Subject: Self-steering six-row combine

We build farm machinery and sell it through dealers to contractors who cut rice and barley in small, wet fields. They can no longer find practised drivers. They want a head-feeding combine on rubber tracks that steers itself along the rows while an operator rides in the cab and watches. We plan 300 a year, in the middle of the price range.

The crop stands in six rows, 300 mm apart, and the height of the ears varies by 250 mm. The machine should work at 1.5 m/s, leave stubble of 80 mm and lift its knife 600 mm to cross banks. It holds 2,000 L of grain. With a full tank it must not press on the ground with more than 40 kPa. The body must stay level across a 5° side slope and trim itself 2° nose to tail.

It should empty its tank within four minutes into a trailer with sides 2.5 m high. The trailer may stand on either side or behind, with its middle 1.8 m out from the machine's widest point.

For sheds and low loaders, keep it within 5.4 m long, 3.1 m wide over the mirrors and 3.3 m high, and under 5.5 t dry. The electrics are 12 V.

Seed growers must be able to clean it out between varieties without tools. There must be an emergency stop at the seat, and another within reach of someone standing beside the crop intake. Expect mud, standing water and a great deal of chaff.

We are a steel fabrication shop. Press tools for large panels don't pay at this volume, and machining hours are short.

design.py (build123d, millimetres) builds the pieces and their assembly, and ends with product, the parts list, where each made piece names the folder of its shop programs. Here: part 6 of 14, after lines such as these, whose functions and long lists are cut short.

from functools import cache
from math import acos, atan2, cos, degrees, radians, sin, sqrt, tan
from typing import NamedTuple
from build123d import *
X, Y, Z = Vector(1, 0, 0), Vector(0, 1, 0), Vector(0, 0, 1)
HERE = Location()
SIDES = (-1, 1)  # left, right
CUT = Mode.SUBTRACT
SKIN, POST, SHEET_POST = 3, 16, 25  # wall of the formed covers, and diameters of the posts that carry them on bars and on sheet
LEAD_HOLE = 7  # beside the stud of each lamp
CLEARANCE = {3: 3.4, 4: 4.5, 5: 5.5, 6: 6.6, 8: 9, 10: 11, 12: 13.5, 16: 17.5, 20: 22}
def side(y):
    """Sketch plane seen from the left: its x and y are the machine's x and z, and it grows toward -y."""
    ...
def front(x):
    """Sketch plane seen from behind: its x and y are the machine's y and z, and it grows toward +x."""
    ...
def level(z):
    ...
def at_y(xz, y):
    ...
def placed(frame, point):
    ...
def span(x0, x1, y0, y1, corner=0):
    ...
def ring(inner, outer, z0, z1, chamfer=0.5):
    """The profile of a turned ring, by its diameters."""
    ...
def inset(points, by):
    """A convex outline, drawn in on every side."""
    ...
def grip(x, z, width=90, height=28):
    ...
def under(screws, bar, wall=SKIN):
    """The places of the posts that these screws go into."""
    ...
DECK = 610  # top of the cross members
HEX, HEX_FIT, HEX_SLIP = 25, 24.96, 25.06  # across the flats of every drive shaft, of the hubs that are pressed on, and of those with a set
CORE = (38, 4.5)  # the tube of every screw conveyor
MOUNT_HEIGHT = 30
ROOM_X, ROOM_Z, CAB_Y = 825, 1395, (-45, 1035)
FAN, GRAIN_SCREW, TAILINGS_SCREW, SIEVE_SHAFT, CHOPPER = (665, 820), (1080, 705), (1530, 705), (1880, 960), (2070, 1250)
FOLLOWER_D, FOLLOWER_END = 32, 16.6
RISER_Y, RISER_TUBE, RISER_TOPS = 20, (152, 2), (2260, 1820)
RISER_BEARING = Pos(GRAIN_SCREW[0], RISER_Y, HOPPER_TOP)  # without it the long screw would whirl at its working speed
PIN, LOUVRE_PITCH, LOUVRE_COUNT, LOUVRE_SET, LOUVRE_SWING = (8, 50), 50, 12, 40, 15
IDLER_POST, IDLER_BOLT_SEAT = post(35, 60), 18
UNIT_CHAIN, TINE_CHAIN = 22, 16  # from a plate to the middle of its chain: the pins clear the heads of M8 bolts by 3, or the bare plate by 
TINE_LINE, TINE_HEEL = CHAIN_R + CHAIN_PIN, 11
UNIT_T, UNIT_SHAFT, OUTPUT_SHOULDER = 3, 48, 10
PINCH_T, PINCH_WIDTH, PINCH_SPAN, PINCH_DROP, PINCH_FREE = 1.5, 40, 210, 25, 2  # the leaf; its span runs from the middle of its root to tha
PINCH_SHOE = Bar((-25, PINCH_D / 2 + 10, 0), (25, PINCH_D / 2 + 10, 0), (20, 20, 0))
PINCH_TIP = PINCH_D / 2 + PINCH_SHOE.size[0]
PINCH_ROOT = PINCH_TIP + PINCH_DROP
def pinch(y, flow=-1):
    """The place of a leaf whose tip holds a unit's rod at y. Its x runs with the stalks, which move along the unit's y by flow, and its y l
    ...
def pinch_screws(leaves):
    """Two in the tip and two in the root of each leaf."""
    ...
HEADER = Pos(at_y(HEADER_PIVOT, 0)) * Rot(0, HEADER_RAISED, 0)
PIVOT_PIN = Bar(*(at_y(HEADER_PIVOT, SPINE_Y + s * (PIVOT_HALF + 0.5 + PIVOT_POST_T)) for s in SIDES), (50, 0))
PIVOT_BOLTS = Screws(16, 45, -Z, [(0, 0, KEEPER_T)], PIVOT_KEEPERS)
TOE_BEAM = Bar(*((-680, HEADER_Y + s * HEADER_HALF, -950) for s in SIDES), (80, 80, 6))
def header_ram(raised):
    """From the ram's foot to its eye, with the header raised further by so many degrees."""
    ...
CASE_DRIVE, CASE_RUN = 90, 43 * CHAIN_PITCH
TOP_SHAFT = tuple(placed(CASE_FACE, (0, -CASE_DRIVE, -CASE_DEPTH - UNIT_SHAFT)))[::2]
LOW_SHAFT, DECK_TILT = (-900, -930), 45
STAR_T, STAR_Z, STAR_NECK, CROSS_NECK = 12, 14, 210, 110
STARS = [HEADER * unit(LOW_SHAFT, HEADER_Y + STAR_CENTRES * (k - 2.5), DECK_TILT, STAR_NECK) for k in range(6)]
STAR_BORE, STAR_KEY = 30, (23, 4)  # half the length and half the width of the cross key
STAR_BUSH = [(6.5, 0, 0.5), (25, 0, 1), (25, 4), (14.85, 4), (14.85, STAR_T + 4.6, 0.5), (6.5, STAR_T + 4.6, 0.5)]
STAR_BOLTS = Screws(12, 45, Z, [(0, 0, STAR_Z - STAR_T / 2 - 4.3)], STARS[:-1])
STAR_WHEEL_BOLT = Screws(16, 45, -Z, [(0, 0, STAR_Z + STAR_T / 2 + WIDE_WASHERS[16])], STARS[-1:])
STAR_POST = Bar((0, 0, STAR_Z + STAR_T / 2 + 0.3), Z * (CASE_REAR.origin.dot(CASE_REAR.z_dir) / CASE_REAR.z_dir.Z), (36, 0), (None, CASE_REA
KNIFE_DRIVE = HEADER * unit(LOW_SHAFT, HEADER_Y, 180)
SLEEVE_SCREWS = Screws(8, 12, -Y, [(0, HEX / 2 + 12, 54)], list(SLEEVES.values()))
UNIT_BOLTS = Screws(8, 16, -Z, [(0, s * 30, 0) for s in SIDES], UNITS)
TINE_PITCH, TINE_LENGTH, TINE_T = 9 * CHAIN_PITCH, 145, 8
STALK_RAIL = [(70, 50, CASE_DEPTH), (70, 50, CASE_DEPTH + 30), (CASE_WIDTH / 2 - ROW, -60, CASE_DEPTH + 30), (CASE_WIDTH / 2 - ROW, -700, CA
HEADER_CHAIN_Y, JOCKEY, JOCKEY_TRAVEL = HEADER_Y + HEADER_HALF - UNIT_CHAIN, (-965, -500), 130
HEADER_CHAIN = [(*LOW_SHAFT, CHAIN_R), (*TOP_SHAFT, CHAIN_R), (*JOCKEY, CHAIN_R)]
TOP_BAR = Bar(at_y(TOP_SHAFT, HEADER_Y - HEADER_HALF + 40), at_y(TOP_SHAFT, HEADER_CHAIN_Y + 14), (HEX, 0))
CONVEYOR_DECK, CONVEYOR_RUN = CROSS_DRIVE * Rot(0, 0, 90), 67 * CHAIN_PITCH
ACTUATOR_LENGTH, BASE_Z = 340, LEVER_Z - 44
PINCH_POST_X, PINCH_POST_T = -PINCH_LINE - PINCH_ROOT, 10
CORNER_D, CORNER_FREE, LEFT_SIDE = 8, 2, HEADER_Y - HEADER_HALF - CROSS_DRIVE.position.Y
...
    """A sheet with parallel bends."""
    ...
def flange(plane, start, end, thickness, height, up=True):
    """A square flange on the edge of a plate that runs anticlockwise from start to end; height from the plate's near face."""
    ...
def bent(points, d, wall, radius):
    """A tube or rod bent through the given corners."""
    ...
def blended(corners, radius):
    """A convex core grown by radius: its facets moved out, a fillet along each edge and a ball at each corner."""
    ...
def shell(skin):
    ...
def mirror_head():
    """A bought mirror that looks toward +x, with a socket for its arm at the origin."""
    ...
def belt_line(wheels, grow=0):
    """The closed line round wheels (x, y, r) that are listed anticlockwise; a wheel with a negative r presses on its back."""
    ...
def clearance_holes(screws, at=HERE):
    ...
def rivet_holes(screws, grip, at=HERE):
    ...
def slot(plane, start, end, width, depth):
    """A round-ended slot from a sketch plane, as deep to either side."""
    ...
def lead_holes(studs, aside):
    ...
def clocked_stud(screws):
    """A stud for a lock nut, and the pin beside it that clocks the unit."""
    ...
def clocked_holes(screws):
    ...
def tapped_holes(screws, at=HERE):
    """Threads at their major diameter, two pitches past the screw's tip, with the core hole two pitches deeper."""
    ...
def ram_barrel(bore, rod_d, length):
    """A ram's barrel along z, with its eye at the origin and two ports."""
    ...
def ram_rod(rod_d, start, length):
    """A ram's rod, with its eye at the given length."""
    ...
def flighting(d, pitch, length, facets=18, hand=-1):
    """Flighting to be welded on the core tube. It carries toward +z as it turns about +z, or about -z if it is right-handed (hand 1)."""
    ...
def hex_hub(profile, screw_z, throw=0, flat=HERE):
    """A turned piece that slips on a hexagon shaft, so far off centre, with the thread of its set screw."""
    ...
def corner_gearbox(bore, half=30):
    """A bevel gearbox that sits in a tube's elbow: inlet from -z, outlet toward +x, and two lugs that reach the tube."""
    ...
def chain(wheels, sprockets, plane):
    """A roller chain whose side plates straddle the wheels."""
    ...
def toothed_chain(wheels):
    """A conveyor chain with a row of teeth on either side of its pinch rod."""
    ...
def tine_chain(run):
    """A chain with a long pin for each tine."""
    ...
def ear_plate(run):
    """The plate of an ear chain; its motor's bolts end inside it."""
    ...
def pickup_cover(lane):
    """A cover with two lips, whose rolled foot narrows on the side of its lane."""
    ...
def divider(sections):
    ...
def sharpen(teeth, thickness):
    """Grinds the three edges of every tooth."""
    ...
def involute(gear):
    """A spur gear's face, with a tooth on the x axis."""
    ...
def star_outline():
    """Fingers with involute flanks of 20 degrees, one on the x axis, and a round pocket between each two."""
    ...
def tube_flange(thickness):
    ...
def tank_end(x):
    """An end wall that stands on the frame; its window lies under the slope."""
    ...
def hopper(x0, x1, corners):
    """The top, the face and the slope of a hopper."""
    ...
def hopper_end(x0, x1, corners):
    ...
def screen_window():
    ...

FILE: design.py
@cache
def make_wire_socket():
    with BuildPart() as piece:
        stock(WIRE_SOCKET)
        bores(Plane.XY, [(0, 0)], CORNER_D + 0.2, WIRE_SOCKET.length)
        for at in CORNER_SCREWS.places:
            add(WIRE_SOCKET.place.inverse() * CONVEYOR_DECK.inverse() * at * Solid.make_cylinder(CORNER_SCREWS.size / 2, 40, Plane((0, 0, 0), X, -Z)), mode=CUT)
    return piece.part


@cache
def make_pinch_post():
    """Stands on a divider arm between two lanes, and carries a leaf of the cross chain."""
    with BuildPart() as piece:
        foot = placed(CONVEYOR_DECK.inverse() * HEADER, (0, 0, ARM_Z)).Z
        plate(front(PINCH_POST_X), [(-30, foot), (30, foot), (25, UNIT_CHAIN + PINCH_WIDTH / 2, 5), (-25, UNIT_CHAIN + PINCH_WIDTH / 2, 5)], PINCH_POST_T)
        bores(front(PINCH_POST_X), [(0, foot)], ARM_D + 0.2, 2 * PINCH_POST_T)
        tapped_holes(pinch_screws([pinch(-PINCH_SPAN)]))
    return piece.part


@cache
def make_star_post():
    with BuildPart() as piece:
        stock(STAR_POST)
        tapped_holes(STAR_BOLTS, STARS[0] * STAR_POST.place)
    return piece.part


@cache
def make_pinch_leaf():
    """Carries a pinch rod; it is bent further than it sits."""
    with BuildPart() as piece:
        line = [(-PINCH_SPAN - 25, PINCH_ROOT), (32 - PINCH_SPAN, PINCH_ROOT, 5 * PINCH_T), (-32, PINCH_TIP, 5 * PINCH_T), (25, PINCH_TIP)]
        folded(level(-PINCH_WIDTH / 2), line, PINCH_T, PINCH_WIDTH)
        clearance_holes(pinch_screws([HERE]))
    return piece.part


@cache
def make_pinch_shoe():
    """Seats the tip of a leaf on its rod."""
    with BuildPart() as piece:
        stock(PINCH_SHOE)
        bores(Plane(PINCH_SHOE.place.inverse() * Location(side(0))), [(x, 0) for x, _, _ in pinch_screws([HERE]).seats[:2]], 6, 2 * PINCH_TIP)
    return piece.part


@cache
def make_depth_actuator():
    with BuildPart() as piece:
        ram_barrel(28, 16, 165)
        rod((0, 50, 50), Z, 110, 40)
        block(-18, 18, 15, 55, 46, 80, 4)
    return piece.part


@cache
def make_depth_actuator_rod():
    with BuildPart() as piece:
        ram_rod(16, 110, ACTUATOR_LENGTH)
    return piece.part


@cache
def make_deck_stay():
    with BuildPart() as piece:
        stock(DECK_STAY)
    return piece.part


@cache
def make_ear_stay():
    with BuildPart() as piece:
        stock(EAR_STAY)
    return piece.part


@cache
def make_ear_plate():
    with BuildPart() as piece:
        ear_plate(EAR_RUNS[0])
    return piece.part


@cache
def make_cross_ear_plate():
    with BuildPart() as piece:
        ear_plate(EAR_RUNS[1])
    return piece.part


@cache
def make_knife_bracket():
    with BuildPart() as piece:
        plate(level(-UNIT_T), [(-50, 50, 10), (-110, LOW_SHAFT[0] - TOE_BEAM.start[0] + 40), (110, LOW_SHAFT[0] - TOE_BEAM.start[0] + 40), (50, 50, 10)], UNIT_T)
        bores(Plane.XY, [(0, 0)], 40, 10)
        clearance_holes(UNIT_BOLTS, KNIFE_DRIVE)
    return piece.part


@cache
def make_lamp_rail():
    with BuildPart() as piece:
        plate(level(-LAMP_RAIL_T), span(*LAMP_RAIL, 5), LAMP_RAIL_T)
        bores(Plane.XY, [LAMP_LEAD[:2]], 30, 10)
        clearance_holes(SCREEN_HINGE_BOLTS, HINGE_PLATES[0])
    return piece.part


@cache
def make_left_mirror_arm():
    with BuildPart() as piece:
        bent(MIRROR_ARM, 16, 2, 50)
    return piece.part


@cache
def make_guide_rail():
    """Keeps the stalks' butts off the covers."""
    with BuildPart() as piece:
        bent(GUIDE_RAIL, GUIDE_D, 0, 90)
    return piece.part


@cache
def make_rail_stay():
    with BuildPart() as piece:
        stock(RAIL_STAY)
    return piece.part


@cache
def make_rail_socket():
    with BuildPart() as piece:
        stock(RAIL_SOCKET)
        tapped_holes(RAIL_SCREW, HEADER * RAIL_SOCKET.place)
    return piece.part


@cache
def make_header_gearbox(neck=0):
    with BuildPart() as piece:
        block(-45, 45, -40, 40, -88 - neck, -UNIT_T - neck, 5)
        if neck:
            rod((0, 0, -10), -Z, neck, 50)
            block(-35, 35, -40, 40, -25, -UNIT_T, 5)
        rod((-45, 0, -UNIT_SHAFT - neck), X, 90, 44.1, CUT)
        rod((0, 0, 0), -Z, UNIT_SHAFT + neck, 36.1, CUT)
        tapped_holes(UNIT_BOLTS._replace(frames=[HERE]))
    return piece.part


@cache
def make_header_gearbox_sleeve():
    """It slips along its shaft, and is locked by a set screw."""
    with BuildPart() as piece:
        rod((0, 0, -44), Z, 106, 44)
        hexagon(HEX_SLIP, -45, 63, CUT)
        rod((0, 0, SLEEVE_SCREWS.seats[0][2]), Y, 30, SLEEVE_SCREWS.size, CUT)
    return piece.part


@cache
def make_header_gearbox_output():
    with BuildPart() as piece:
        rod((0, 0, OUTPUT_SHOULDER), -Z, UNIT_SHAFT - 22.1 + OUTPUT_SHOULDER, 36)
        hexagon(HEX, 0, 33)
    return piece.part


@cache
def make_star_gearbox_output():
    with BuildPart() as piece:
        foot = STAR_Z - STAR_T / 2
        rod((0, 0, foot), -Z, UNIT_SHAFT + STAR_NECK - 22.1 + foot, 36)
        rod((0, 0, foot), -Z, 2, 39)
        rod((0, 0, foot), Z, STAR_T, STAR_BORE - 0.1)
        plate(level(foot), span(0.2 - STAR_KEY[0], STAR_KEY[0] - 0.2, 0.05 - STAR_KEY[1], STAR_KEY[1] - 0.05, 1), STAR_T)
        tapped_holes(STAR_WHEEL_BOLT, STARS[-1])
    return piece.part


@cache
def make_top_shaft():
    with BuildPart() as piece:
        hexagon(HEX, 0, TOP_BAR.length)
    return piece.part


@cache
def make_header_chain():
    with BuildPart() as piece:
        chain(HEADER_CHAIN, [LOW_SHAFT, TOP_SHAFT], side(HEADER_CHAIN_Y))
    return piece.part


@cache
def make_pickup_chain():
    with BuildPart() as piece:
        tine_chain(CASE_RUN)
    return piece.part


@cache
def make_cross_ear_chain():
    with BuildPart() as piece:
        tine_chain(EAR_RUNS[1])
    return piece.part


@cache
def make_tine():
    """Swings on its pin: it stands while its heel is on the guide, and trails on the way back."""
    with BuildPart() as piece:
        plate(Plane.XY, [(-TINE_HEEL, -25, 3), (-3, -25, 3), (10, -11, 8), (TINE_LENGTH, -5, 4), (TINE_LENGTH, 5, 4), (10, 11, 8), (-3, 25, 3), (-TINE_HEEL, 25, 3)], 3)
        extrude(Face(Wire.make_circle(6.2)), amount=TINE_T, dir=Z, taper=1.5)
        extrude(outline(span(4, TINE_LENGTH - 10, -1.4, 1.4)), amount=TINE_T - 1, dir=Z, taper=1.5)  # rib
        bores(Plane.XY, [(0, 0)], 6.2, 10)
    return piece.part


@cache
def make_push_nut():
    with BuildPart() as piece:
        turn(ring(5.96, 12, 0, 1.3, 0.2))
    return piece.part


@cache
def make_conveyor_chain():
    with BuildPart() as piece:
        toothed_chain(CONVEYOR_CHAIN)
    return piece.part


@cache
def make_star_wheel():
    """The driven one sits on a key; the others run on bushes."""
    with BuildPart() as piece:
        extrude(star_outline(), amount=STAR_T, dir=Z)
        bores(Plane.XY, [(0, 0)], STAR_BORE, 20)
        plate(Plane.XY, span(-STAR_KEY[0], STAR_KEY[0], -STAR_KEY[1], STAR_KEY[1], 1), STAR_T, CUT)
    return piece.part


@cache
def make_star_bush():
    with BuildPart() as piece:
        turn(STAR_BUSH)
    return piece.part


@cache
def make_knife():
    with BuildPart() as piece:
        plate(Plane.XY, [(92, -KNIFE_HALF), (92, -70), (125, -70), (125, 70), (92, 70), (92, KNIFE_HALF), *KNIFE_COMB[1:-1]], KNIFE_T)
        sharpen(KNIFE_TEETH, KNIFE_T)
        for x, y, _ in KNIFE_BOLTS.seats:
            plate(Plane.XY, span(x - 8.15, x + 8.15, y - KNIFE_THROW - 9, y + KNIFE_THROW + 9, 8), KNIFE_T, CUT)
        clearance_holes(YOKE_BOLTS, KNIFE)
    return piece.part


@cache
def make_knife_guide():
    with BuildPart() as piece:
        turn(KNIFE_GUIDE)
    return piece.part


@cache
def make_knife_crank():
    with BuildPart() as piece:
        hex_hub(KNIFE_CRANK, 12)
        tapped_holes(KNIFE_ROLLER, KNIFE_CRANK_AT)
    return piece.part


@cache
def make_knife_yoke():
    with BuildPart() as piece:
        x, z = LOW_SHAFT[0] - KNIFE_X, LOW_SHAFT[1] - UNIT_SHAFT - YOKE_DROP - LEDGER_Z
        folded(side(70), [(94, KNIFE_T), (136, KNIFE_T, 20), (180, z, 20), (x + 45, z)], YOKE_T, 140)
        slot(level(z), (x - KNIFE_THROW - 4, 0), (x + 60, 0), FOLLOWER_D + 0.3, 8)  # open, so that it draws off the crank's roller
        clearance_holes(YOKE_BOLTS, KNIFE)
    return piece.part


@cache
def make_pickup_cover():
    with BuildPart() as piece:
        pickup_cover(-1)
    return piece.part


@cache
def make_mirrored_pickup_cover():
    with BuildPart() as piece:
        pickup_cover(1)
    return piece.part


@cache
def make_stalk_rail():
    with BuildPart() as piece:
        bent(STALK_RAIL, 8, 0, 16)
    return piece.part


@cache
def make_outer_divider():
    with BuildPart() as piece:
        divider(OUTER_DIVIDER)
    return piece.part


@cache
def make_inner_divider():
    with BuildPart() as piece:
        divider(INNER_DIVIDER)
    return piece.part


@cache
def make_ground_feeler():
    with BuildPart() as piece:
        block(-22, 22, -35, 22, 0, 6, 2)
        rod((*FEELER_PIVOT, 0), Z, FEELER_CASE, 36)
        rod((*FEELER_PIVOT, FEELER_CASE), Z, 16, 26)
        trail = Pos(*FEELER_PIVOT, FEELER_CASE + 8) * Rot(0, 0, -FEELER_TRAIL)
        bent([placed(trail, p) for p in ((0, 0), (-0.65 * FEELER_LENGTH, -12), (-FEELER_LENGTH, 0))], 12, 0, 40)
        clearance_holes(FEELER_SCREWS, FEELERS[0])
    return piece.part

@cache
def make_left_cheek():
    with BuildPart() as piece:
        shell(LEFT_CHEEK)
        clearance_holes(LEFT_CHEEK_SCREWS, HEADER)
        bores(CHEEK_LEADS[0], [(0, 0)], 2 * LEAD_HOLE, 10)
        clearance_holes(LEFT_INDICATOR, HEADER)
        bores(LENS_SEAT.plane, [(-LENS_LEAD, 0)], LEAD_HOLE, 5)
    return piece.part


@cache
def make_right_cheek():
    with BuildPart() as piece:
        shell(RIGHT_CHEEK)
        clearance_holes(RIGHT_CHEEK_SCREWS, HEADER)
        bores(CHEEK_LEADS[1], [(0, 0)], 2 * LEAD_HOLE, 10)
    return piece.part


@cache
def make_lamp_bezel():
    with BuildPart() as piece:
        shell(BEZEL_SKIN)
        clearance_holes(BEZEL_LAMPS, BEZEL_FRAMES[0])
        bores(level(BEZEL_HEIGHT), [(LAMP_TAIL, y) for _, y, _ in BEZEL_LAMPS.seats], LEAD_HOLE, 5)
    return piece.part


@cache
def make_headlamp():
    with BuildPart() as piece:
        turn([(0, 0), (28, 0), (28, 10), (20, 17), (0, 20)])
        rod((0, 0, 0), -Z, BEZEL_LAMPS.length, BEZEL_LAMPS.size)
    return piece.part


@cache
def make_header_hood():
    with BuildPart() as piece:
        shell(HOOD_SKIN)
        clearance_holes(HOOD_SCREWS, HOOD)
    return piece.part


@cache
def make_mirror():
    with BuildPart() as piece:
        mirror_head()
    return piece.part


@cache
def make_header_pin():
    with BuildPart() as piece:
        stock(PIVOT_PIN)
        tapped_holes(PIVOT_BOLTS, PIVOT_PIN.place)
    return piece.part


@cache
def make_header_ram_barrel():
    with BuildPart() as piece:
        ram_barrel(70, 35, 370)
    return piece.part


@cache
def make_header_ram_rod():
    with BuildPart() as piece:
        ram_rod(35, 160, header_ram(0).length)
    return piece.part


@cache
def make_cab_beam():
    with BuildPart() as piece:
        stock(CAB_BEAM)
        rivet_holes(CAB_BOLTS, 50 + MOUNT_HEIGHT, CAB_BEAMS[0])
        clearance_holes(CAB_BOLTS, CAB_BEARER)
    return piece.part


@cache
def make_low_pillar():
    with BuildPart() as piece:
        stock(LOW_PILLAR)
    return piece.part


@cache
def make_front_pillar():
    with BuildPart() as piece:
        stock(PILLAR)
    return piece.part


@cache
def make_heel_bar():
    with BuildPart() as piece:
        stock(HEEL_BAR)
    return piece.part


@cache
def make_door_post():
    with BuildPart() as piece:
        stock(DOOR_POST)
        rivet_holes(HINGE_BOLTS, 6, CAB_SIDES[1] * DOOR_POST.place)
    return piece.part


@cache
def make_seat_rail():
    with BuildPart() as piece:
        stock(SEAT_RAIL)
        rivet_holes(CAB_BOLTS, 50 + MOUNT_HEIGHT, CAB_SIDES[0] * SEAT_RAIL.place)
    return piece.part


@cache
def make_roof_rail():
    with BuildPart() as piece:
        stock(ROOF_RAIL)
    return piece.part


@cache
def make_cab_floor():
    """The floor, the heel board, the seat's deck and the back wall."""
    with BuildPart() as piece:
        line = [(CAB_FRONT - 20, FLOOR_Z), *((heel_x(z, -10), z) for z in (FLOOR_Z, SEAT_Z)), (CAB_BACK + 25, SEAT_Z), (CAB_BACK + 25, BACK_PANE_Z + 20)]
        folded(side(CAB_IN[1]), line, PANEL_T, CAB_BEAM.length)
        bores(level(FLOOR_Z), [CAB_GROMMET], 30, 10)
        clearance_holes(SEAT_BOLTS)
    return piece.part


@cache
def make_cab_wall():
    with BuildPart() as piece:
        plate(side(CAB_OUT[0]), [(CAB_FRONT - 15, FLOOR_Z - 30), (HEEL_X + 10, FLOOR_Z - 30), (heel_x(SEAT_Z - 40, 15), SEAT_Z - 40), (CAB_BACK + 15, SEAT_Z - 40), (CAB_BACK + 15, ROOF_Z + 30), (BROW_X - 20, ROOF_Z + 30), (CAB_FRONT - 15, WAIST_Z)], PANEL_T)
        plate(side(CAB_OUT[0]), [(*tuple(p)[:2], 25) for p in inset(LEFT_PANE, 18)], PANEL_T, CUT)
    return piece.part


@cache
def make_console():
    with BuildPart() as piece:
        folded(front(DASH_X[0]), [(CONSOLE_Y, FLOOR_Z + PANEL_T), (CONSOLE_Y, CONSOLE_Z, 65), (CAB_OUT[0], CONSOLE_Z)], 3, 510)
        bores(side(CONSOLE_Y), [CONSOLE_GROMMET], 30, 10)
        clocked_holes(CONTROLS)
        clocked_holes(DISPLAY)
        clearance_holes(CAB_BUS)
    return piece.part


@cache
def make_dashboard():
    """Its foot is folded back into a raised floor for the driver's feet."""
    with BuildPart() as piece:
        folded(side(900), [(HEEL_X - 20, FLOOR_Z + PANEL_T), (HEEL_X - 20, FOOTREST_Z), (DASH_X[1], FOOTREST_Z, 60), (DASH_X[1], CONSOLE_Z, 55), (DASH_X[0], CONSOLE_Z), (DASH_X[0], WAIST_Z)], 3, 900 - CONSOLE_Y)
        clocked_holes(CONTROLS)
        clearance_holes(CAB_STOP)
    return piece.part


@cache
def make_hand_rail():
    with BuildPart() as piece:
        bent(HAND_RAIL, 20, 2, 50)
    return piece.part


@cache
def make_right_mirror_arm():
    with BuildPart() as piece:
        bent(RIGHT_MIRROR_ARM, 16, 2, 35)
    return piece.part


@cache
def make_pin():
    """ISO 2338 parallel pin."""
    with BuildPart() as piece:
        rod((0, 0, 0), Z, PIN[1], PIN[0])
    return piece.part


@cache
def make_visor_bracket():
    """Reaches forward under the roof's rim."""
    with BuildPart() as piece:
        x, z = VISOR_X - VISOR_SEAT + SKIN + IDLER_POST.length, VISOR_LAMP_Z + 28
        plate(side(0), [(BROW_X - 25, ROOF_Z + 8), (BROW_X - 25, ROOF_Z + 42), (VISOR_X - 8, ROOF_Z + 42, 10), (x + 30, z, 5), (x, z), (x, ROOF_Z + 52, 10), (VISOR_X, ROOF_Z + 10, 10)], 10)
    return piece.part


@cache
def make_seat():
    with BuildPart() as piece:
        def cushion(radius, *corners, sides=SIDES):
            add(blended([(x, SEAT_Y + s * y, SEAT_Z + z) for x, y, z in corners for s in sides], radius))
        
        block(120, 300, SEAT_Y - 150, SEAT_Y + 150, SEAT_Z + PANEL_T, SEAT_Z + 70)
        top = CUSHION_Z - SEAT_Z - 38
        cushion(38, (SEAT_X - 155, 130, top + 8), (SEAT_X - 90, 185, top + 5), (240, 170, top - 4), (SEAT_X - 120, 150, top - 14), (235, 160, top - 16))
        cushion(36, (225, 165, 120), (255, 165, 120), (255, 175, 440), (285, 170, 440), (272, 125, 560), (288, 120, 560), (284, 60, 600))
        for s in SIDES:  # bolsters of seat and back, and an armrest
            cushion(34, (SEAT_X - 95, 196, top + 16), (215, 200, top + 38), (215, 180, top), (SEAT_X - 60, 204, top), sides=[s])
            cushion(32, (196, 204, 200), (222, 198, 400), (268, 150, 520), (262, 184, 190), sides=[s])
            cushion(20, (-40, 232, 322), (-30, 262, 322), (225, 250, 316), (230, 220, 316), (225, 230, 290), sides=[s])
        tapped_holes(SEAT_BOLTS)
    return piece.part


@cache
def make_joystick():
    with BuildPart() as piece:
        turn([(0, 0), (45, 0), (45, 8), *((r - 7 * k, z + 14 * k) for k in range(4) for r, z in ((33, 13), (38, 20))), (9, 72), (9, 135), (0, 135)])
        add(blended([(x, s * y, z) for x, y, z in ((4, 2, 140), (-4, 2, 140), (-2, 7, 190), (-24, 7, 205), (-12, 6, 212)) for s in SIDES], 17))
        clocked_stud(CONTROLS)
    return piece.part


@cache
def make_display():
    with BuildPart() as piece:
        rod((0, 0, 0), Z, 6, 50)
        rod((0, 0, 0), Z, 150, 26)
        screen = Plane(Pos(14, 50, 190) * Rot(0, 0, 20) * Rot(0, -12, 0) * Location(front(0)))
        add(blended([screen.from_local_coords((s * u, t * v, w)) for u, v, w in ((122, 76, 8), (85, 45, -22)) for s in SIDES for t in SIDES], 14))
        plate(screen.offset(20), span(-110, 110, -66, 66, 6), 5, CUT)
        clocked_stud(DISPLAY)
    return piece.part


@cache
def make_windscreen():
    with BuildPart() as piece:
        plate(Plane.XY, span(-535, 535, 12, 905, 15), GLASS_T)
    return piece.part


@cache
def make_left_pane():
    with BuildPart() as piece:
        plate(side(CAB_OUT[0] - PANEL_T), [(*p, 40) for p in LEFT_PANE], GLASS_T)
    return piece.part


@cache
def make_back_pane():
    with BuildPart() as piece:
        plate(front(CAB_BACK + 25), span(CAB_Y[0] - 5, CAB_Y[1] + 5, BACK_PANE_Z, ROOF_Z + 30, 15), GLASS_T)
    return piece.part


@cache
def make_quarter_pane():
    with BuildPart() as piece:
        plate(side(CAB_OUT[1] + GLASS_T), QUARTER, GLASS_T)
    return piece.part


@cache
def make_door_frame():
    with BuildPart() as piece:
        plate(side(DOOR_Y), DOOR_EDGE, DOOR_T)
        for pane in DOOR_PANES:
            plate(side(DOOR_Y), [(p.X, p.Y, 20) for p in inset(pane, 20)], DOOR_T, CUT)
        for x, _, z in PANE_SCREWS.seats:
            rod((x, DOOR_Y, z), -Y, DOOR_T, 44)
        tapped_holes(PANE_SCREWS)
        rivet_holes(LEAF_BOLTS, 6)
    return piece.part


@cache
def make_door_stile():
    with BuildPart() as piece:
        stock(DOOR_STILE)
        rivet_holes(LEAF_BOLTS, 6, DOOR_STILE.place)
    return piece.part


@cache
def make_lower_door_hoop():
    with BuildPart() as piece:
        bent(LOWER_HOOP, *DOOR_TUBE, 50)
    return piece.part


@cache
def make_lower_door_pane():
    with BuildPart() as piece:
        plate(side(DOOR_Y + GLASS_T), [(*p, 30) for p in DOOR_PANES[0]], GLASS_T)
        bores(side(DOOR_Y), [(x, z) for x, _, z in PANE_SCREWS.seats], PANE_HOLE, 2 * GLASS_T)
        clearance_holes(LATCH_BOLTS)
    return piece.part


@cache
def make_upper_door_pane():
    with BuildPart() as piece:
        plate(side(DOOR_Y + GLASS_T), [(*p, 30) for p in DOOR_PANES[1]], GLASS_T)
        bores(side(DOOR_Y), [(x, z) for x, _, z in PANE_SCREWS.seats], PANE_HOLE, 2 * GLASS_T)
    return piece.part


@cache
def make_door_handle():
    with BuildPart() as piece:
        block(-590, -510, DOOR_Y + GLASS_T, DOOR_Y + 22, 1640, 1860, 6)
        bent([(-550, DOOR_Y + 15, 1665), (-550, DOOR_Y + 62, 1665), (-550, DOOR_Y + 62, 1835), (-550, DOOR_Y + 15, 1835)], 24, 0, 25)
        tapped_holes(LATCH_BOLTS)
    return piece.part


@cache
def make_door_latch():
    """Its sprung claw closes this mouth behind the striker"""
    with BuildPart() as piece:
        block(-578, -514, DOOR_Y - LATCH_DEPTH, DOOR_Y, LATCH_Z - 45, LATCH_Z + 45, 3)
        block(-580, -555, DOOR_Y - 40, DOOR_Y - 13.7, LATCH_Z - 8, LATCH_Z + 8, mode=CUT)
        for seat in LATCH_BOLTS.seats:
            rod(seat, -Y, LATCH_DEPTH, 12, CUT)
        clearance_holes(LATCH_BOLTS)
    return piece.part


@cache
def make_door_hinge():
    with BuildPart() as piece:
        block(0, 34, -22, -16, -35, 35)
        for z in (-35, 15.1):
            plate(level(z), [(-4, -20), (12, -20), (12, 27, 4), (-10, 27), (-10, -6)], 19.9)
        plate(level(-35), [(-9.92, 27), (-0.92, 14), (12, 14), (12, 27, 4)], 70)  # the stop
        rod((0, 0, -35), Z, 70, 8)
        clearance_holes(HINGE_BOLTS, DOOR_HINGES[0])
    return piece.part


@cache
def make_door_hinge_leaf():
    with BuildPart() as piece:
        block(-54, -24, -18, -12, -30, 30)
        plate(level(-15), [(-30, -18), (-24, -18), (0, -6), (-4, 6), (-30, -12)], 30)
        rod((0, 0, -15), Z, 30, 18)
        rod((0, 0, -15), Z, 30, 8.1, CUT)
        clearance_holes(LEAF_BOLTS, DOOR_HINGES[0])
    return piece.part


@cache
def make_cab_nose():
    with BuildPart() as piece:
        shell(NOSE_SKIN)
        clearance_holes(INDICATOR)
        bores(Plane(INDICATOR.places[0]), [(-LENS_LEAD, 0)], LEAD_HOLE, 5)
        clearance_holes(NOSE_SCREWS)
    return piece.part


@cache
def make_indicator():
    with BuildPart() as piece:
        plate(Plane.XY, span(-LENS[0] / 2, LENS[0] / 2, -LENS[1] / 2, LENS[1] / 2, 20), LENS_T)
        fillet(piece.edges().group_by(Axis.Z)[-1], 7)
        chamfer(piece.edges().group_by(Axis.Z)[0], 3)
        rod((0, 0, 0), -Z, LEFT_INDICATOR.length, LEFT_INDICATOR.size)
    return piece.part


@cache
def make_roof():
    with BuildPart() as piece:
        shell(ROOF_SKIN)
        clearance_holes(ANTENNAS)
        lead_holes(ANTENNAS, Y * 15)
        clearance_holes(ROOF_SCREWS)
    return piece.part


@cache
def make_antenna():
    with BuildPart() as piece:
        turn([(0, 0), (24, 0), (24, 22), (78, 26), (82, 42), (68, 62), (36, 74), (0, 77)])
        rod((0, 0, 0), -Z, ANTENNAS.length, ANTENNAS.size)
    return piece.part


@cache
def make_visor():
    with BuildPart() as piece:
        shell(VISOR_SKIN)
        clearance_holes(VISOR_LAMPS)
        lead_holes(VISOR_LAMPS, Y * 40)
    return piece.part


@cache
def make_work_lamp():
    with BuildPart() as piece:
        block(-65, 65, -22, 22, 0, 18, 7)
        rod((0, 0, 0), -Z, VISOR_LAMPS.length, VISOR_LAMPS.size)
    return piece.part


@cache
def make_cab_skirt():
    with BuildPart() as piece:
        folded(level(DECK - 55), [(-215, CAB_OUT[1] + PANEL_T), (SKIRT_X, CAB_OUT[1] + PANEL_T, SKIRT_R), (SKIRT_X, CAB_FOOT_Y - 30)], PANEL_T, CAB_FOOT_Z - DECK + 53)
        clearance_holes(SKIRT_BOLTS)
    return piece.part


@cache
def make_cab_step():
    """Mud falls through its holes. A second one, behind the tank, holds the filler necks."""
    with BuildPart() as piece:
        folded(front(-STEP_LENGTH / 2), [(0, -33), (0, 0), (-STEP_WIDTH, 0)], 3, STEP_LENGTH)
        bores(Plane.XY, [(STEP_PITCH * (k - 1.5), -50) for k in range(4)], PORT_D, 10)
    return piece.part


@cache
def make_tail_member():
    with BuildPart() as piece:
        stock(TAIL_MEMBER)
        rivet_holes(TANK_BACK_BOLTS, TANK_END_T + TANK_SHIM, TAIL_MEMBER.place)
    return piece.part


@cache
def make_tank_front():
    with BuildPart() as piece:
        tank_end(TANK_X[0] - TANK_END_T)
        bores(front(TANK_X[0]), [TANK_SCREW], 40, 10)
        clearance_holes(TANK_FRONT_BOLTS)
        clearance_holes(STACK_BOLTS)
        clearance_holes(TANK_MOTOR_BOLTS)
    return piece.part


@cache
def make_tank_back():
    with BuildPart() as piece:
        tank_end(TANK_X[1])
        bores(front(TANK_X[1]), [TANK_SCREW], 2 * TROUGH_R, 10)
        clearance_holes(TANK_BACK_BOLTS)
        clearance_holes(OUTLET_BOLTS)
        clearance_holes(STAY_BOLTS)
        plate(front(TANK_X[1]), span(*HATCH, 30), TANK_END_T, CUT)
        clearance_holes(HATCH_KNOBS)
    return piece.part


@cache
def make_tank_trough():
    """The floor and the right wall; the cover's posts are welded into its holes."""
    with BuildPart() as piece:
        folded(front(TANK_X[0]), [TANK_KNEES[0], (TROUGH.X, TROUGH.Y, TROUGH_R), TANK_KNEES[1], (TANK_Y[1], TANK_TOP - TANK_T)], TANK_T, TANK_LENGTH)
        bores(side(TANK_Y[1]), [(x, z) for x, _, z in TANK_COVER_SCREWS.seats], SHEET_POST + 0.1, 10)
    return piece.part


@cache
def make_tank_left():
    """The left wall and the top."""
    with BuildPart() as piece:
        folded(front(TANK_X[0]), [(TANK_Y[1], TANK_TOP), (TANK_Y[0], TANK_TOP), (TANK_Y[0], TANK_KNEES[0][1] + 3.7)], TANK_T, TANK_LENGTH)
        for x0, x1, (*_, (_, foot)) in HOPPERS:
            plate(side(TANK_Y[0] + 5), span(x0 + 15, x1 - 15, foot + 15, TANK_TOP - 40, 10), 10, CUT)
    return piece.part


@cache
def make_front_hopper():
    """The grain riser comes up through its slope."""
    with BuildPart() as piece:
        hopper(*HOPPERS[0])
        bores(Plane(HOPPER_PLUGS[0]), [(0, 0)], 24, 10)
        bores(Plane(RISER_BEARING), [(0, 0)], 40, 10)
        (y, knee), (_, foot) = HOPPERS[0][2][-2:]
        slope = Vector(0, y - TANK_Y[0] + 3, knee - foot).normalized()
        entry = Plane((GRAIN_SCREW[0], RISER_Y, knee + (RISER_Y - y) * slope.Z / slope.Y), slope, slope.cross(X))
        extrude(entry * Face(Wire([Edge.make_ellipse((RISER_TUBE[0] / 2 + 3) / -slope.Y, RISER_TUBE[0] / 2 + 1)])), amount=5, both=True, mode=CUT)
        clearance_holes(RISER_BEARING_BOLTS)
        clocked_holes(YIELD_STUD)
    return piece.part


@cache
def make_front_hopper_end():
    with BuildPart() as piece:
        hopper_end(*HOPPERS[0])
    return piece.part


@cache
def make_rear_hopper():
    with BuildPart() as piece:
        hopper(*HOPPERS[1])
        bores(Plane(HOPPER_PLUGS[1]), [(0, 0)], 24, 10)
    return piece.part


@cache
def make_hatch_plate():
    with BuildPart() as piece:
        plate(Plane.XY, span(*(s * size / 2 for size in HATCH_PLATE for s in SIDES)), TANK_T)
    return piece.part


@cache
def make_rear_hopper_end():
    with BuildPart() as piece:
        hopper_end(*HOPPERS[1])
    return piece.part


@cache
def make_tank_core():
    with BuildPart() as piece:
        stock(TANK_CORE)
    return piece.part


@cache
def make_tank_flighting():
    with BuildPart() as piece:
        flighting(SCREW_D, 0.7 * SCREW_PITCH, TANK_CORE.length - 20)  # its shorter pitch meters the grain, so the elbows never run full
    return piece.part


@cache
def make_tube_flange():
    with BuildPart() as piece:
        tube_flange(FLANGE_T)
        clearance_holes(OUTLET_BOLTS, [OUTLET_FLANGE, LIFT_RING * Pos(0, 0, 2 * RING_HALF)][0])
    return piece.part


@cache
def make_outlet():
    with BuildPart() as piece:
        stock(OUTLET)
        clearance_holes(ELBOW_SCREWS_A, OUTLET.place)
        clearance_holes(ELBOW_SCREWS_B, OUTLET.place)
    return piece.part


@cache
def make_column():
    with BuildPart() as piece:
        stock(COLUMN)
    return piece.part


@cache
def make_column_stay():
    """Ties the column's head to the tank against the boom's weight."""
    with BuildPart() as piece:
        x = TANK_X[1] + TANK_END_T
        folded(side(TANK_SCREW[0] + 80), [(COLUMN_X - 62, STAY_Z), (x, STAY_Z), (x, STAY_Z - 65)], STAY_T, 160)
        bores(level(STAY_Z), [(COLUMN_X, TANK_SCREW[0])], UNLOADER_TUBE[0] + 0.2, 10)
        clearance_holes(STAY_BOLTS)
    return piece.part


@cache
def make_column_head():
    with BuildPart() as piece:
        plate(Plane.XY, span(PINION_AT[0] - 90, -105, -62, 62, 15), FLANGE_T)
        tube_flange(FLANGE_T)
        bores(Plane.XY, [PINION_AT], 44, 20)
        clearance_holes(RING_FOOT_BOLTS, COLUMN_HEAD)
        clearance_holes(SLEW_MOTOR_BOLTS, COLUMN_HEAD)
        tapped_holes(GUARD_BOLTS, COLUMN_HEAD)
    return piece.part


@cache
def make_elbow_gearbox():
    with BuildPart() as piece:
        corner_gearbox(UNLOADER_TUBE[0] - 2 * UNLOADER_TUBE[1], 45)
        tapped_holes(ELBOW_SCREWS_A, ELBOWS[0])
        tapped_holes(ELBOW_SCREWS_B, ELBOWS[0])
    return piece.part


@cache
def make_slewing_ring():
    with BuildPart() as piece:
        turn([(95, 0, 0.5), (RING_D / 2, 0, 0.5), (RING_D / 2, RING_HALF - 0.05), (105, RING_HALF - 0.05), (105, 30), (107, 30), (107, 36), (95, 36)])
        tapped_holes(LIFT_BOLTS, RINGS[1])
    return piece.part


@cache
def make_slewing_ring_top():
    with BuildPart() as piece:
        turn([(105.05, RING_HALF), (RING_D / 2, RING_HALF), (RING_D / 2, 2 * RING_HALF, 0.5), (95, 2 * RING_HALF, 0.5), (95, 36.05), (107.05, 36.05), (107.05, 29.95), (105.05, 29.95)])
        tapped_holes(GEAR_BOLTS, RINGS[0])
    return piece.part


@cache
def make_ring_gear():
    with BuildPart() as piece:
        extrude(involute(RING_GEAR), amount=GEAR_T, dir=Z)
        rod((0, 0, 0), Z, GEAR_T, UNLOADER_TUBE[0] - 2 * UNLOADER_TUBE[1], CUT)
        clearance_holes(GEAR_BOLTS, SLEW_RING * Pos(0, 0, 2 * RING_HALF))
    return piece.part


@cache
def make_neck():
    with BuildPart() as piece:
        stock(NECK)
        clearance_holes(ELBOW_SCREWS_A, TURRET * NECK.place)
        clearance_holes(ELBOW_SCREWS_B, TURRET * NECK.place)
    return piece.part


@cache
def make_lift_flange():
    """Its ear takes the ram, and its tail carries the hoses."""
    with BuildPart() as piece:
        x, z = BOOM_RAM_FOOT
        extrude(Face(belt_line([(-35, 29, 72), (x, -z, 28)])), amount=LIFT_FLANGE_T, dir=Z)
        plate(Plane.XY, span(-400, 0, -55, 55, 20), LIFT_FLANGE_T)
        bores(Plane.XY, [(x, -25) for x in (-350, -200)], CLEARANCE[12], 2 * LIFT_FLANGE_T)  # for hose ties
        tube_flange(LIFT_FLANGE_T)
        clearance_holes(LIFT_BOLTS, LIFT_RING * Pos(0, 0, -LIFT_FLANGE_T))
    return piece.part


@cache
def make_ram_stud():
    with BuildPart() as piece:
        turn(RAM_STUD)
    return piece.part


@cache
def make_slew_motor():
    with BuildPart() as piece:
        block(-62, 44, -62, 62, -110, 0, 6)
        rod((-15, 55, -58), Y, 190, 90)
        rod((0, 0, -70), Z, 70, 36.1, CUT)
        tapped_holes(SLEW_MOTOR_BOLTS, SLEW_MOTOR)
    return piece.part


@cache
def make_slew_motor_shaft():
    with BuildPart() as piece:
        rod((0, 0, -69.9), Z, 69.9 + FLANGE_T + 2 * RING_HALF, 36)
        hexagon(HEX, 0, FLANGE_T + 2 * RING_HALF + GEAR_T)
        tapped_holes(PINION_BOLT, SLEW_MOTOR)
    return piece.part


@cache
def make_slew_pinion():
    with BuildPart() as piece:
        extrude(involute(PINION), amount=GEAR_T, dir=Z)
        hexagon(HEX_FIT, -1, GEAR_T + 1, CUT)
    return piece.part

@cache
def make_pinion_guard():
    with BuildPart() as piece:
        folded(side(50), [(-86, 0), (-48, 0), (-48, 77), (36, 77)], 2, 100)
        for start, end in (((-42, -50), (30, -50)), ((30, 50), (-42, 50))):
            flange(level(77), start, end, 2, 45, up=False)
        clearance_holes(GUARD_BOLTS, SLEW_MOTOR * Pos(0, 0, FLANGE_T))
    return piece.part


@cache
def make_boom():
    with BuildPart() as piece:
        stock(BOOM)
        clearance_holes(HANGER_SCREWS, TURRET * BOOM.place)
    return piece.part


@cache
def make_boom_arm():
    with BuildPart() as piece:
        stock(BOOM_ARM)
        clearance_holes(ELBOW_SCREWS_A, TURRET * BOOM_ARM.place)
        clearance_holes(ELBOW_SCREWS_B, TURRET * BOOM_ARM.place)
    return piece.part


@cache
def make_boom_collar():
    with BuildPart() as piece:
        reach = BOOM_OFFSET - BOOM_RAM_Y - 22
        plate(Plane.XY, span(-reach, -80, -30, 30), 25)
        rod((0, 0, 0), Z, 25, 2 * reach - 2)
        rod((0, 0, 0), Z, 25, UNLOADER_TUBE[0] + 0.4, CUT)
    return piece.part


@cache
def make_spout_back():
    with BuildPart() as piece:
        plate(front(0), [(-SPOUT_HALF, -SPOUT_DROP), (SPOUT_HALF, -SPOUT_DROP), *((-s * SPOUT_HALF, SPOUT_HALF, SPOUT_SHOULDER) for s in SIDES)], SPOUT_T)
        bores(front(0), [(0, 0)], UNLOADER_TUBE[0] - 2 * UNLOADER_TUBE[1], 10)
    return piece.part


@cache
def make_spout():
    with BuildPart() as piece:
        folded(front(0), [(-SPOUT_HALF, -SPOUT_DROP), *((s * SPOUT_HALF, SPOUT_HALF, SPOUT_SHOULDER) for s in SIDES), (SPOUT_HALF, -SPOUT_DROP)], SPOUT_T, SPOUT_MOUTH)
        back = [tuple(placed(SPOUT_CHIN, (0, y, z)))[::2] for y, z in ((-12, -0.3), (-12, -9), (-124, -9), (-124, -0.3), (-200, -0.3))]  # relieved for the bends of the lid's ears
        plate(side(2 * SPOUT_HALF), [(SPOUT_LENGTH - 0.3, 2 * SPOUT_HALF), (SPOUT_LENGTH - 0.3, -SPOUT_KNEE), *back, (2 * SPOUT_LENGTH, 2 * SPOUT_HALF)], 4 * SPOUT_HALF, CUT)
        for screws in (*LID_SCREWS, CURTAIN_SCREWS, SPOUT_CAMERA):
            clearance_holes(screws, SPOUT)
    return piece.part


@cache
def make_boom_core():
    with BuildPart() as piece:
        stock(BOOM_CORE)
    return piece.part


@cache
def make_boom_flighting():
    with BuildPart() as piece:
        flighting(SCREW_D, SCREW_PITCH, SCREW_PITCH + 3)
    return piece.part


@cache
def make_screw_hanger():
    """Half of the boom screw's bearing."""
    with BuildPart() as piece:
        plate(Plane.XY, [(30, 0.1), (30, 22), (12, 42), (12, 100), (-12, 100), (-12, 42), (-30, 22), (-30, 0.1)], HANGER_T)
        rod((0, 0, 0), Z, HANGER_T, UNLOADER_TUBE[0] - 2 * UNLOADER_TUBE[1] - 0.2, Mode.INTERSECT)
        bores(Plane.XY, [(0, 0)], CORE[0] + 0.5, 30)
        tapped_holes(HANGER_SCREWS, HANGERS[0])
    return piece.part


@cache
def make_spout_lid():
    with BuildPart() as piece:
        half, chin = SPOUT_HALF - SPOUT_T, Plane(SPOUT_CHIN)
        folded(side(half), [(SPOUT_LENGTH, 0), (SPOUT_LENGTH, -SPOUT_KNEE), (SPOUT_MOUTH, -SPOUT_DROP)], SPOUT_T, 2 * half)
        top = SPOUT_HALF + SPOUT_T
        plate(front(SPOUT_LENGTH), [(-top, 8 - SPOUT_KNEE), (top, 8 - SPOUT_KNEE), *((-s * top, top, SPOUT_SHOULDER + SPOUT_T) for s in SIDES)], SPOUT_T)
        for s in SIDES:
            flange(chin, *[(s * half, y) for y in (-120, -16)][::s], SPOUT_T, 42, up=False)
        for screws in (*LID_SCREWS, SPOUT_BOLTS, SPOUT_LAMP):
            clearance_holes(screws, SPOUT)
    return piece.part


@cache
def make_curtain():
    """Half of the clear sleeve under the spout."""
    with BuildPart() as piece:
        x, y = SPOUT_MOUTH / 2 + 16, SPOUT_HALF + SPOUT_T
        extrude(level(-360) * folded_section([(-x, 2), (-x, y), (x, y), (x, 2)], 1.5, 15), amount=393, dir=Z)
        clearance_holes(CURTAIN_SCREWS, CURTAINS[0])
    return piece.part


@cache
def make_camera():
    with BuildPart() as piece:
        block(-40, 40, -45, 45, 0, 60, 12)
        rod((0, 0, 0), -Z, SPOUT_CAMERA.length, SPOUT_CAMERA.size)
    return piece.part


@cache
def make_boom_ram_barrel():
    with BuildPart() as piece:
        ram_barrel(50, 25, 290)
    return piece.part


@cache
def make_boom_ram_rod():
    with BuildPart() as piece:
        ram_rod(25, 60, boom_ram(0).length)
    return piece.part


@cache
def make_shield_post():
    """M6 in one end, and M10 for the roof in the other."""
    with BuildPart() as piece:
        stock(SHIELD_POST)
        tapped_holes(SHIELD_SCREWS, under(SHIELD_SCREWS, SHIELD_POST, SHIELD_T)[0])
        tapped_holes(ROOF_SCREWS, ROOF_SCREWS.nuts(SKIN)[0])
    return piece.part


@cache
def make_screen_post():
    with BuildPart() as piece:
        stock(SCREEN_POST)
        tapped_holes(SCREEN_SCREWS, under(SCREEN_SCREWS, SCREEN_POST)[0])
    return piece.part


@cache
def make_shield():
    with BuildPart() as piece:
        plate(side(SHIELD_Y + SHIELD_T), SHIELD, SHIELD_T)
        clearance_holes(SHIELD_SCREWS)
    return piece.part


@cache
def make_side_post():
    with BuildPart() as piece:
        stock(SIDE_POST)
        tapped_holes(SIDE_SCREWS, under(SIDE_SCREWS, SIDE_POST)[0])
    return piece.part


@cache
def make_front_cover():
    with BuildPart() as piece:
        shell(FRONT_COVER)
        clearance_holes(SIDE_SCREWS)
    return piece.part


@cache
def make_rear_cover():
    with BuildPart() as piece:
        shell(REAR_COVER)
        clearance_holes(SIDE_SCREWS)
    return piece.part


@cache
def make_front_low_cover():
    with BuildPart() as piece:
        shell(LOW_COVERS[0])
        clearance_holes(LOW_SCREWS)
    return piece.part


@cache
def make_middle_low_cover():
    with BuildPart() as piece:
        shell(LOW_COVERS[1])
        clearance_holes(LOW_SCREWS)
    return piece.part


@cache
def make_rear_low_cover():
    with BuildPart() as piece:
        shell(LOW_COVERS[2])
        clearance_holes(LOW_SCREWS)
    return piece.part


@cache
def make_fairing():
    with BuildPart() as piece:
        shell(FAIRING)
        clearance_holes(LOW_SCREWS)
    return piece.part


@cache
def make_tail_cover():
    with BuildPart() as piece:
        shell(TAIL_COVER)
        clearance_holes(LOW_SCREWS)
    return piece.part


@cache
def make_lid_cover():
    with BuildPart() as piece:
        shell(LID_COVER)
        clearance_holes(LID_COVER_SCREWS)
    return piece.part


@cache
def make_lid_catch():
    with BuildPart() as piece:
        rod((0, 0, 0), Z, 12, 28)
        block(-6, 6, -35, 35, 6, 30, 4)
        rod((0, 0, 0), -Z, LID_COVER_SCREWS.length, LID_COVER_SCREWS.size)
    return piece.part


@cache
def make_beacon():
    with BuildPart() as piece:
        turn([(0, 0), (20, 0), (20, 30), (36, 36), (33, 135, 12), (0, 138)])
        rod((0, 0, 0), -Z, BEACONS.length, BEACONS.size)
    return piece.part


@cache
def make_screen_door():
    with BuildPart() as piece:
        shell(SCREEN_DOOR)
        extrude(side(SCREEN_FACE) * screen_window(), amount=10, both=True, mode=CUT)
        clearance_holes(SCREEN_SCREWS)
        clearance_holes(BLOWER_SCREWS)
        bores(side(SCREEN_FACE), [(BLOWER[0], BLOWER[1] + s * 16) for s in SIDES], 25, 5)
    return piece.part


@cache
def make_screen_mesh():
    with BuildPart() as piece:
        rod(at_y(SCREEN_CENTRE, MESH_Y), Y, 2, 2 * SCREEN_R)
        clearance_holes(MESH_SCREWS)
    return piece.part


@cache
def make_screen_arm():
    """A suction hood, open toward the mesh."""
    with BuildPart() as piece:
        shell(SCREEN_ARM)
    return piece.part


@cache
def make_screen_baffle():
    with BuildPart() as piece:
        x0, x1, z0, z1 = COOLER_WINDOW
        plate(side(SCREEN_Y), [(*p, 15) for p in SCREEN_DOOR.pads[0][0][0]], PANEL_T)
        for a, b in ((x0, SCREEN_CENTRE[0] - 30), (SCREEN_CENTRE[0] + 30, x1)):
            for c, d in ((z0 + 15, SCREEN_CENTRE[1] - 20), (SCREEN_CENTRE[1] + 20, z1)):
                plate(side(SCREEN_Y), span(a, b, c, d, 20), PANEL_T, CUT)
        x, _, z = SCREEN_KNOB.seats[0]
        plate(side(SCREEN_Y), span(x - 25, x + 25, z - 18, z + 70, 12), PANEL_T)
        clearance_holes(SCREEN_KNOB)
        bores(side(SCREEN_Y), [BLOWER], 42, 5)
        bores(side(SCREEN_Y), [SCREEN_LEADS], 22, 5)
        clearance_holes(SCREEN_MOTOR_BOLTS)
    return piece.part


@cache
def make_screen_motor():
    with BuildPart() as piece:
        block(-16, 16, -58, 58, 0, 5)
        rod((0, 0, 0), Z, 52, 76)
        rod((0, 0, 20), Z, 40, 14.1, CUT)
        clearance_holes(SCREEN_MOTOR_BOLTS, SCREEN_HUB)
    return piece.part


@cache
def make_screen_motor_hub():
    with BuildPart() as piece:
        rod((0, 0, 20.1), Z, 40, 14)
        rod((0, 0, MESH_Y - SCREEN_Y), -Z, 12, 60)
        tapped_holes(MESH_SCREWS, SCREEN_HUB)
    return piece.part


@cache
def make_chaff_blower():
    """It blows out through the baffle."""
    with BuildPart() as piece:
        x, z = BLOWER
        block(x - 42, x + 38, SCREEN_Y + 6, SCREEN_FACE - SKIN, z - 55, z + 55, 5)
        rod((x, SCREEN_Y + 10, z), -Y, 18, 40)
        tapped_holes(BLOWER_SCREWS)
    return piece.part


@cache
def make_upper_screen():
    with BuildPart() as piece:
        shell(UPPER_SCREEN)
        plate(side(UPPER_Y + UPPER_DEPTH + 5), UPPER_WINDOW, 10, CUT)
        clearance_holes(UPPER_SCREWS)
    return piece.part


@cache
def make_upper_mesh():
    with BuildPart() as piece:
        plate(side(UPPER_Y + UPPER_DEPTH + 2), [(*p, 20) for p in UPPER_MESH], 2)
        clearance_holes(UPPER_SCREWS)
    return piece.part


@cache
def make_tank_cover():
    with BuildPart() as piece:
        shell(TANK_COVER)
        clearance_holes(TANK_COVER_SCREWS)
    return piece.part


@cache
def make_tank_skirt():
    with BuildPart() as piece:
        folded(front(985), [(TANK_Y[1] + 8, 1100), (TANK_Y[1] + 8, 965), (SKIRT_FACE, 890), (SKIRT_FACE, 705), (CAB_OUT[1], 650), (CAB_OUT[1], DECK - 52)], 2, 1388)
        plate(side(1070), [(900, 984), (2400, 1084), (2400, 1110), (900, 1110)], 30, CUT)
        plate(side(1125), grip(1050, 820, 28, 90), 10, CUT)
        clearance_holes(TANK_SKIRT_BOLTS)
        clearance_holes(SKIRT_SCREWS)
    return piece.part


@cache
def make_tank_tray():
    with BuildPart() as piece:
        plate(level(DECK), span(TANK_X[0] + 10, TANK_X[1] - 10, 112, 690, 10), TRAY_T)
        clearance_holes(STRAP_BOLTS)
    return piece.part


@cache
def make_equipment_tray():
    with BuildPart() as piece:
        plate(level(DECK), span(-525, -60, CAB_FOOT_Y - 20, CAB_Y[1] + 10, 10), TRAY_T)
        bores(level(DECK), [BOX_AT], LEAD_SEAL_D, 10)
        clearance_holes(BATTERY_BOLTS)
        clearance_holes(VALVE_BOLTS)
        clearance_holes(CONTROLLER_BOLTS)
        clearance_holes(FUSE_BOLTS)
        clearance_holes(LEVEL_BOLTS)
        tapped_holes(STANDOFFS)
    return piece.part


@cache
def make_cab_ceiling():
    with BuildPart() as piece:
        plate(level(CEILING_Z), span(BROW_X + 25, CAB_BACK - 25, *CAB_IN), PANEL_T)
        bores(level(CEILING_Z), CEILING_GROMMETS, 30, 10)
        clearance_holes(ROOF_BUS)
        clearance_holes(COOLER_UNIT_BOLTS)
    return piece.part
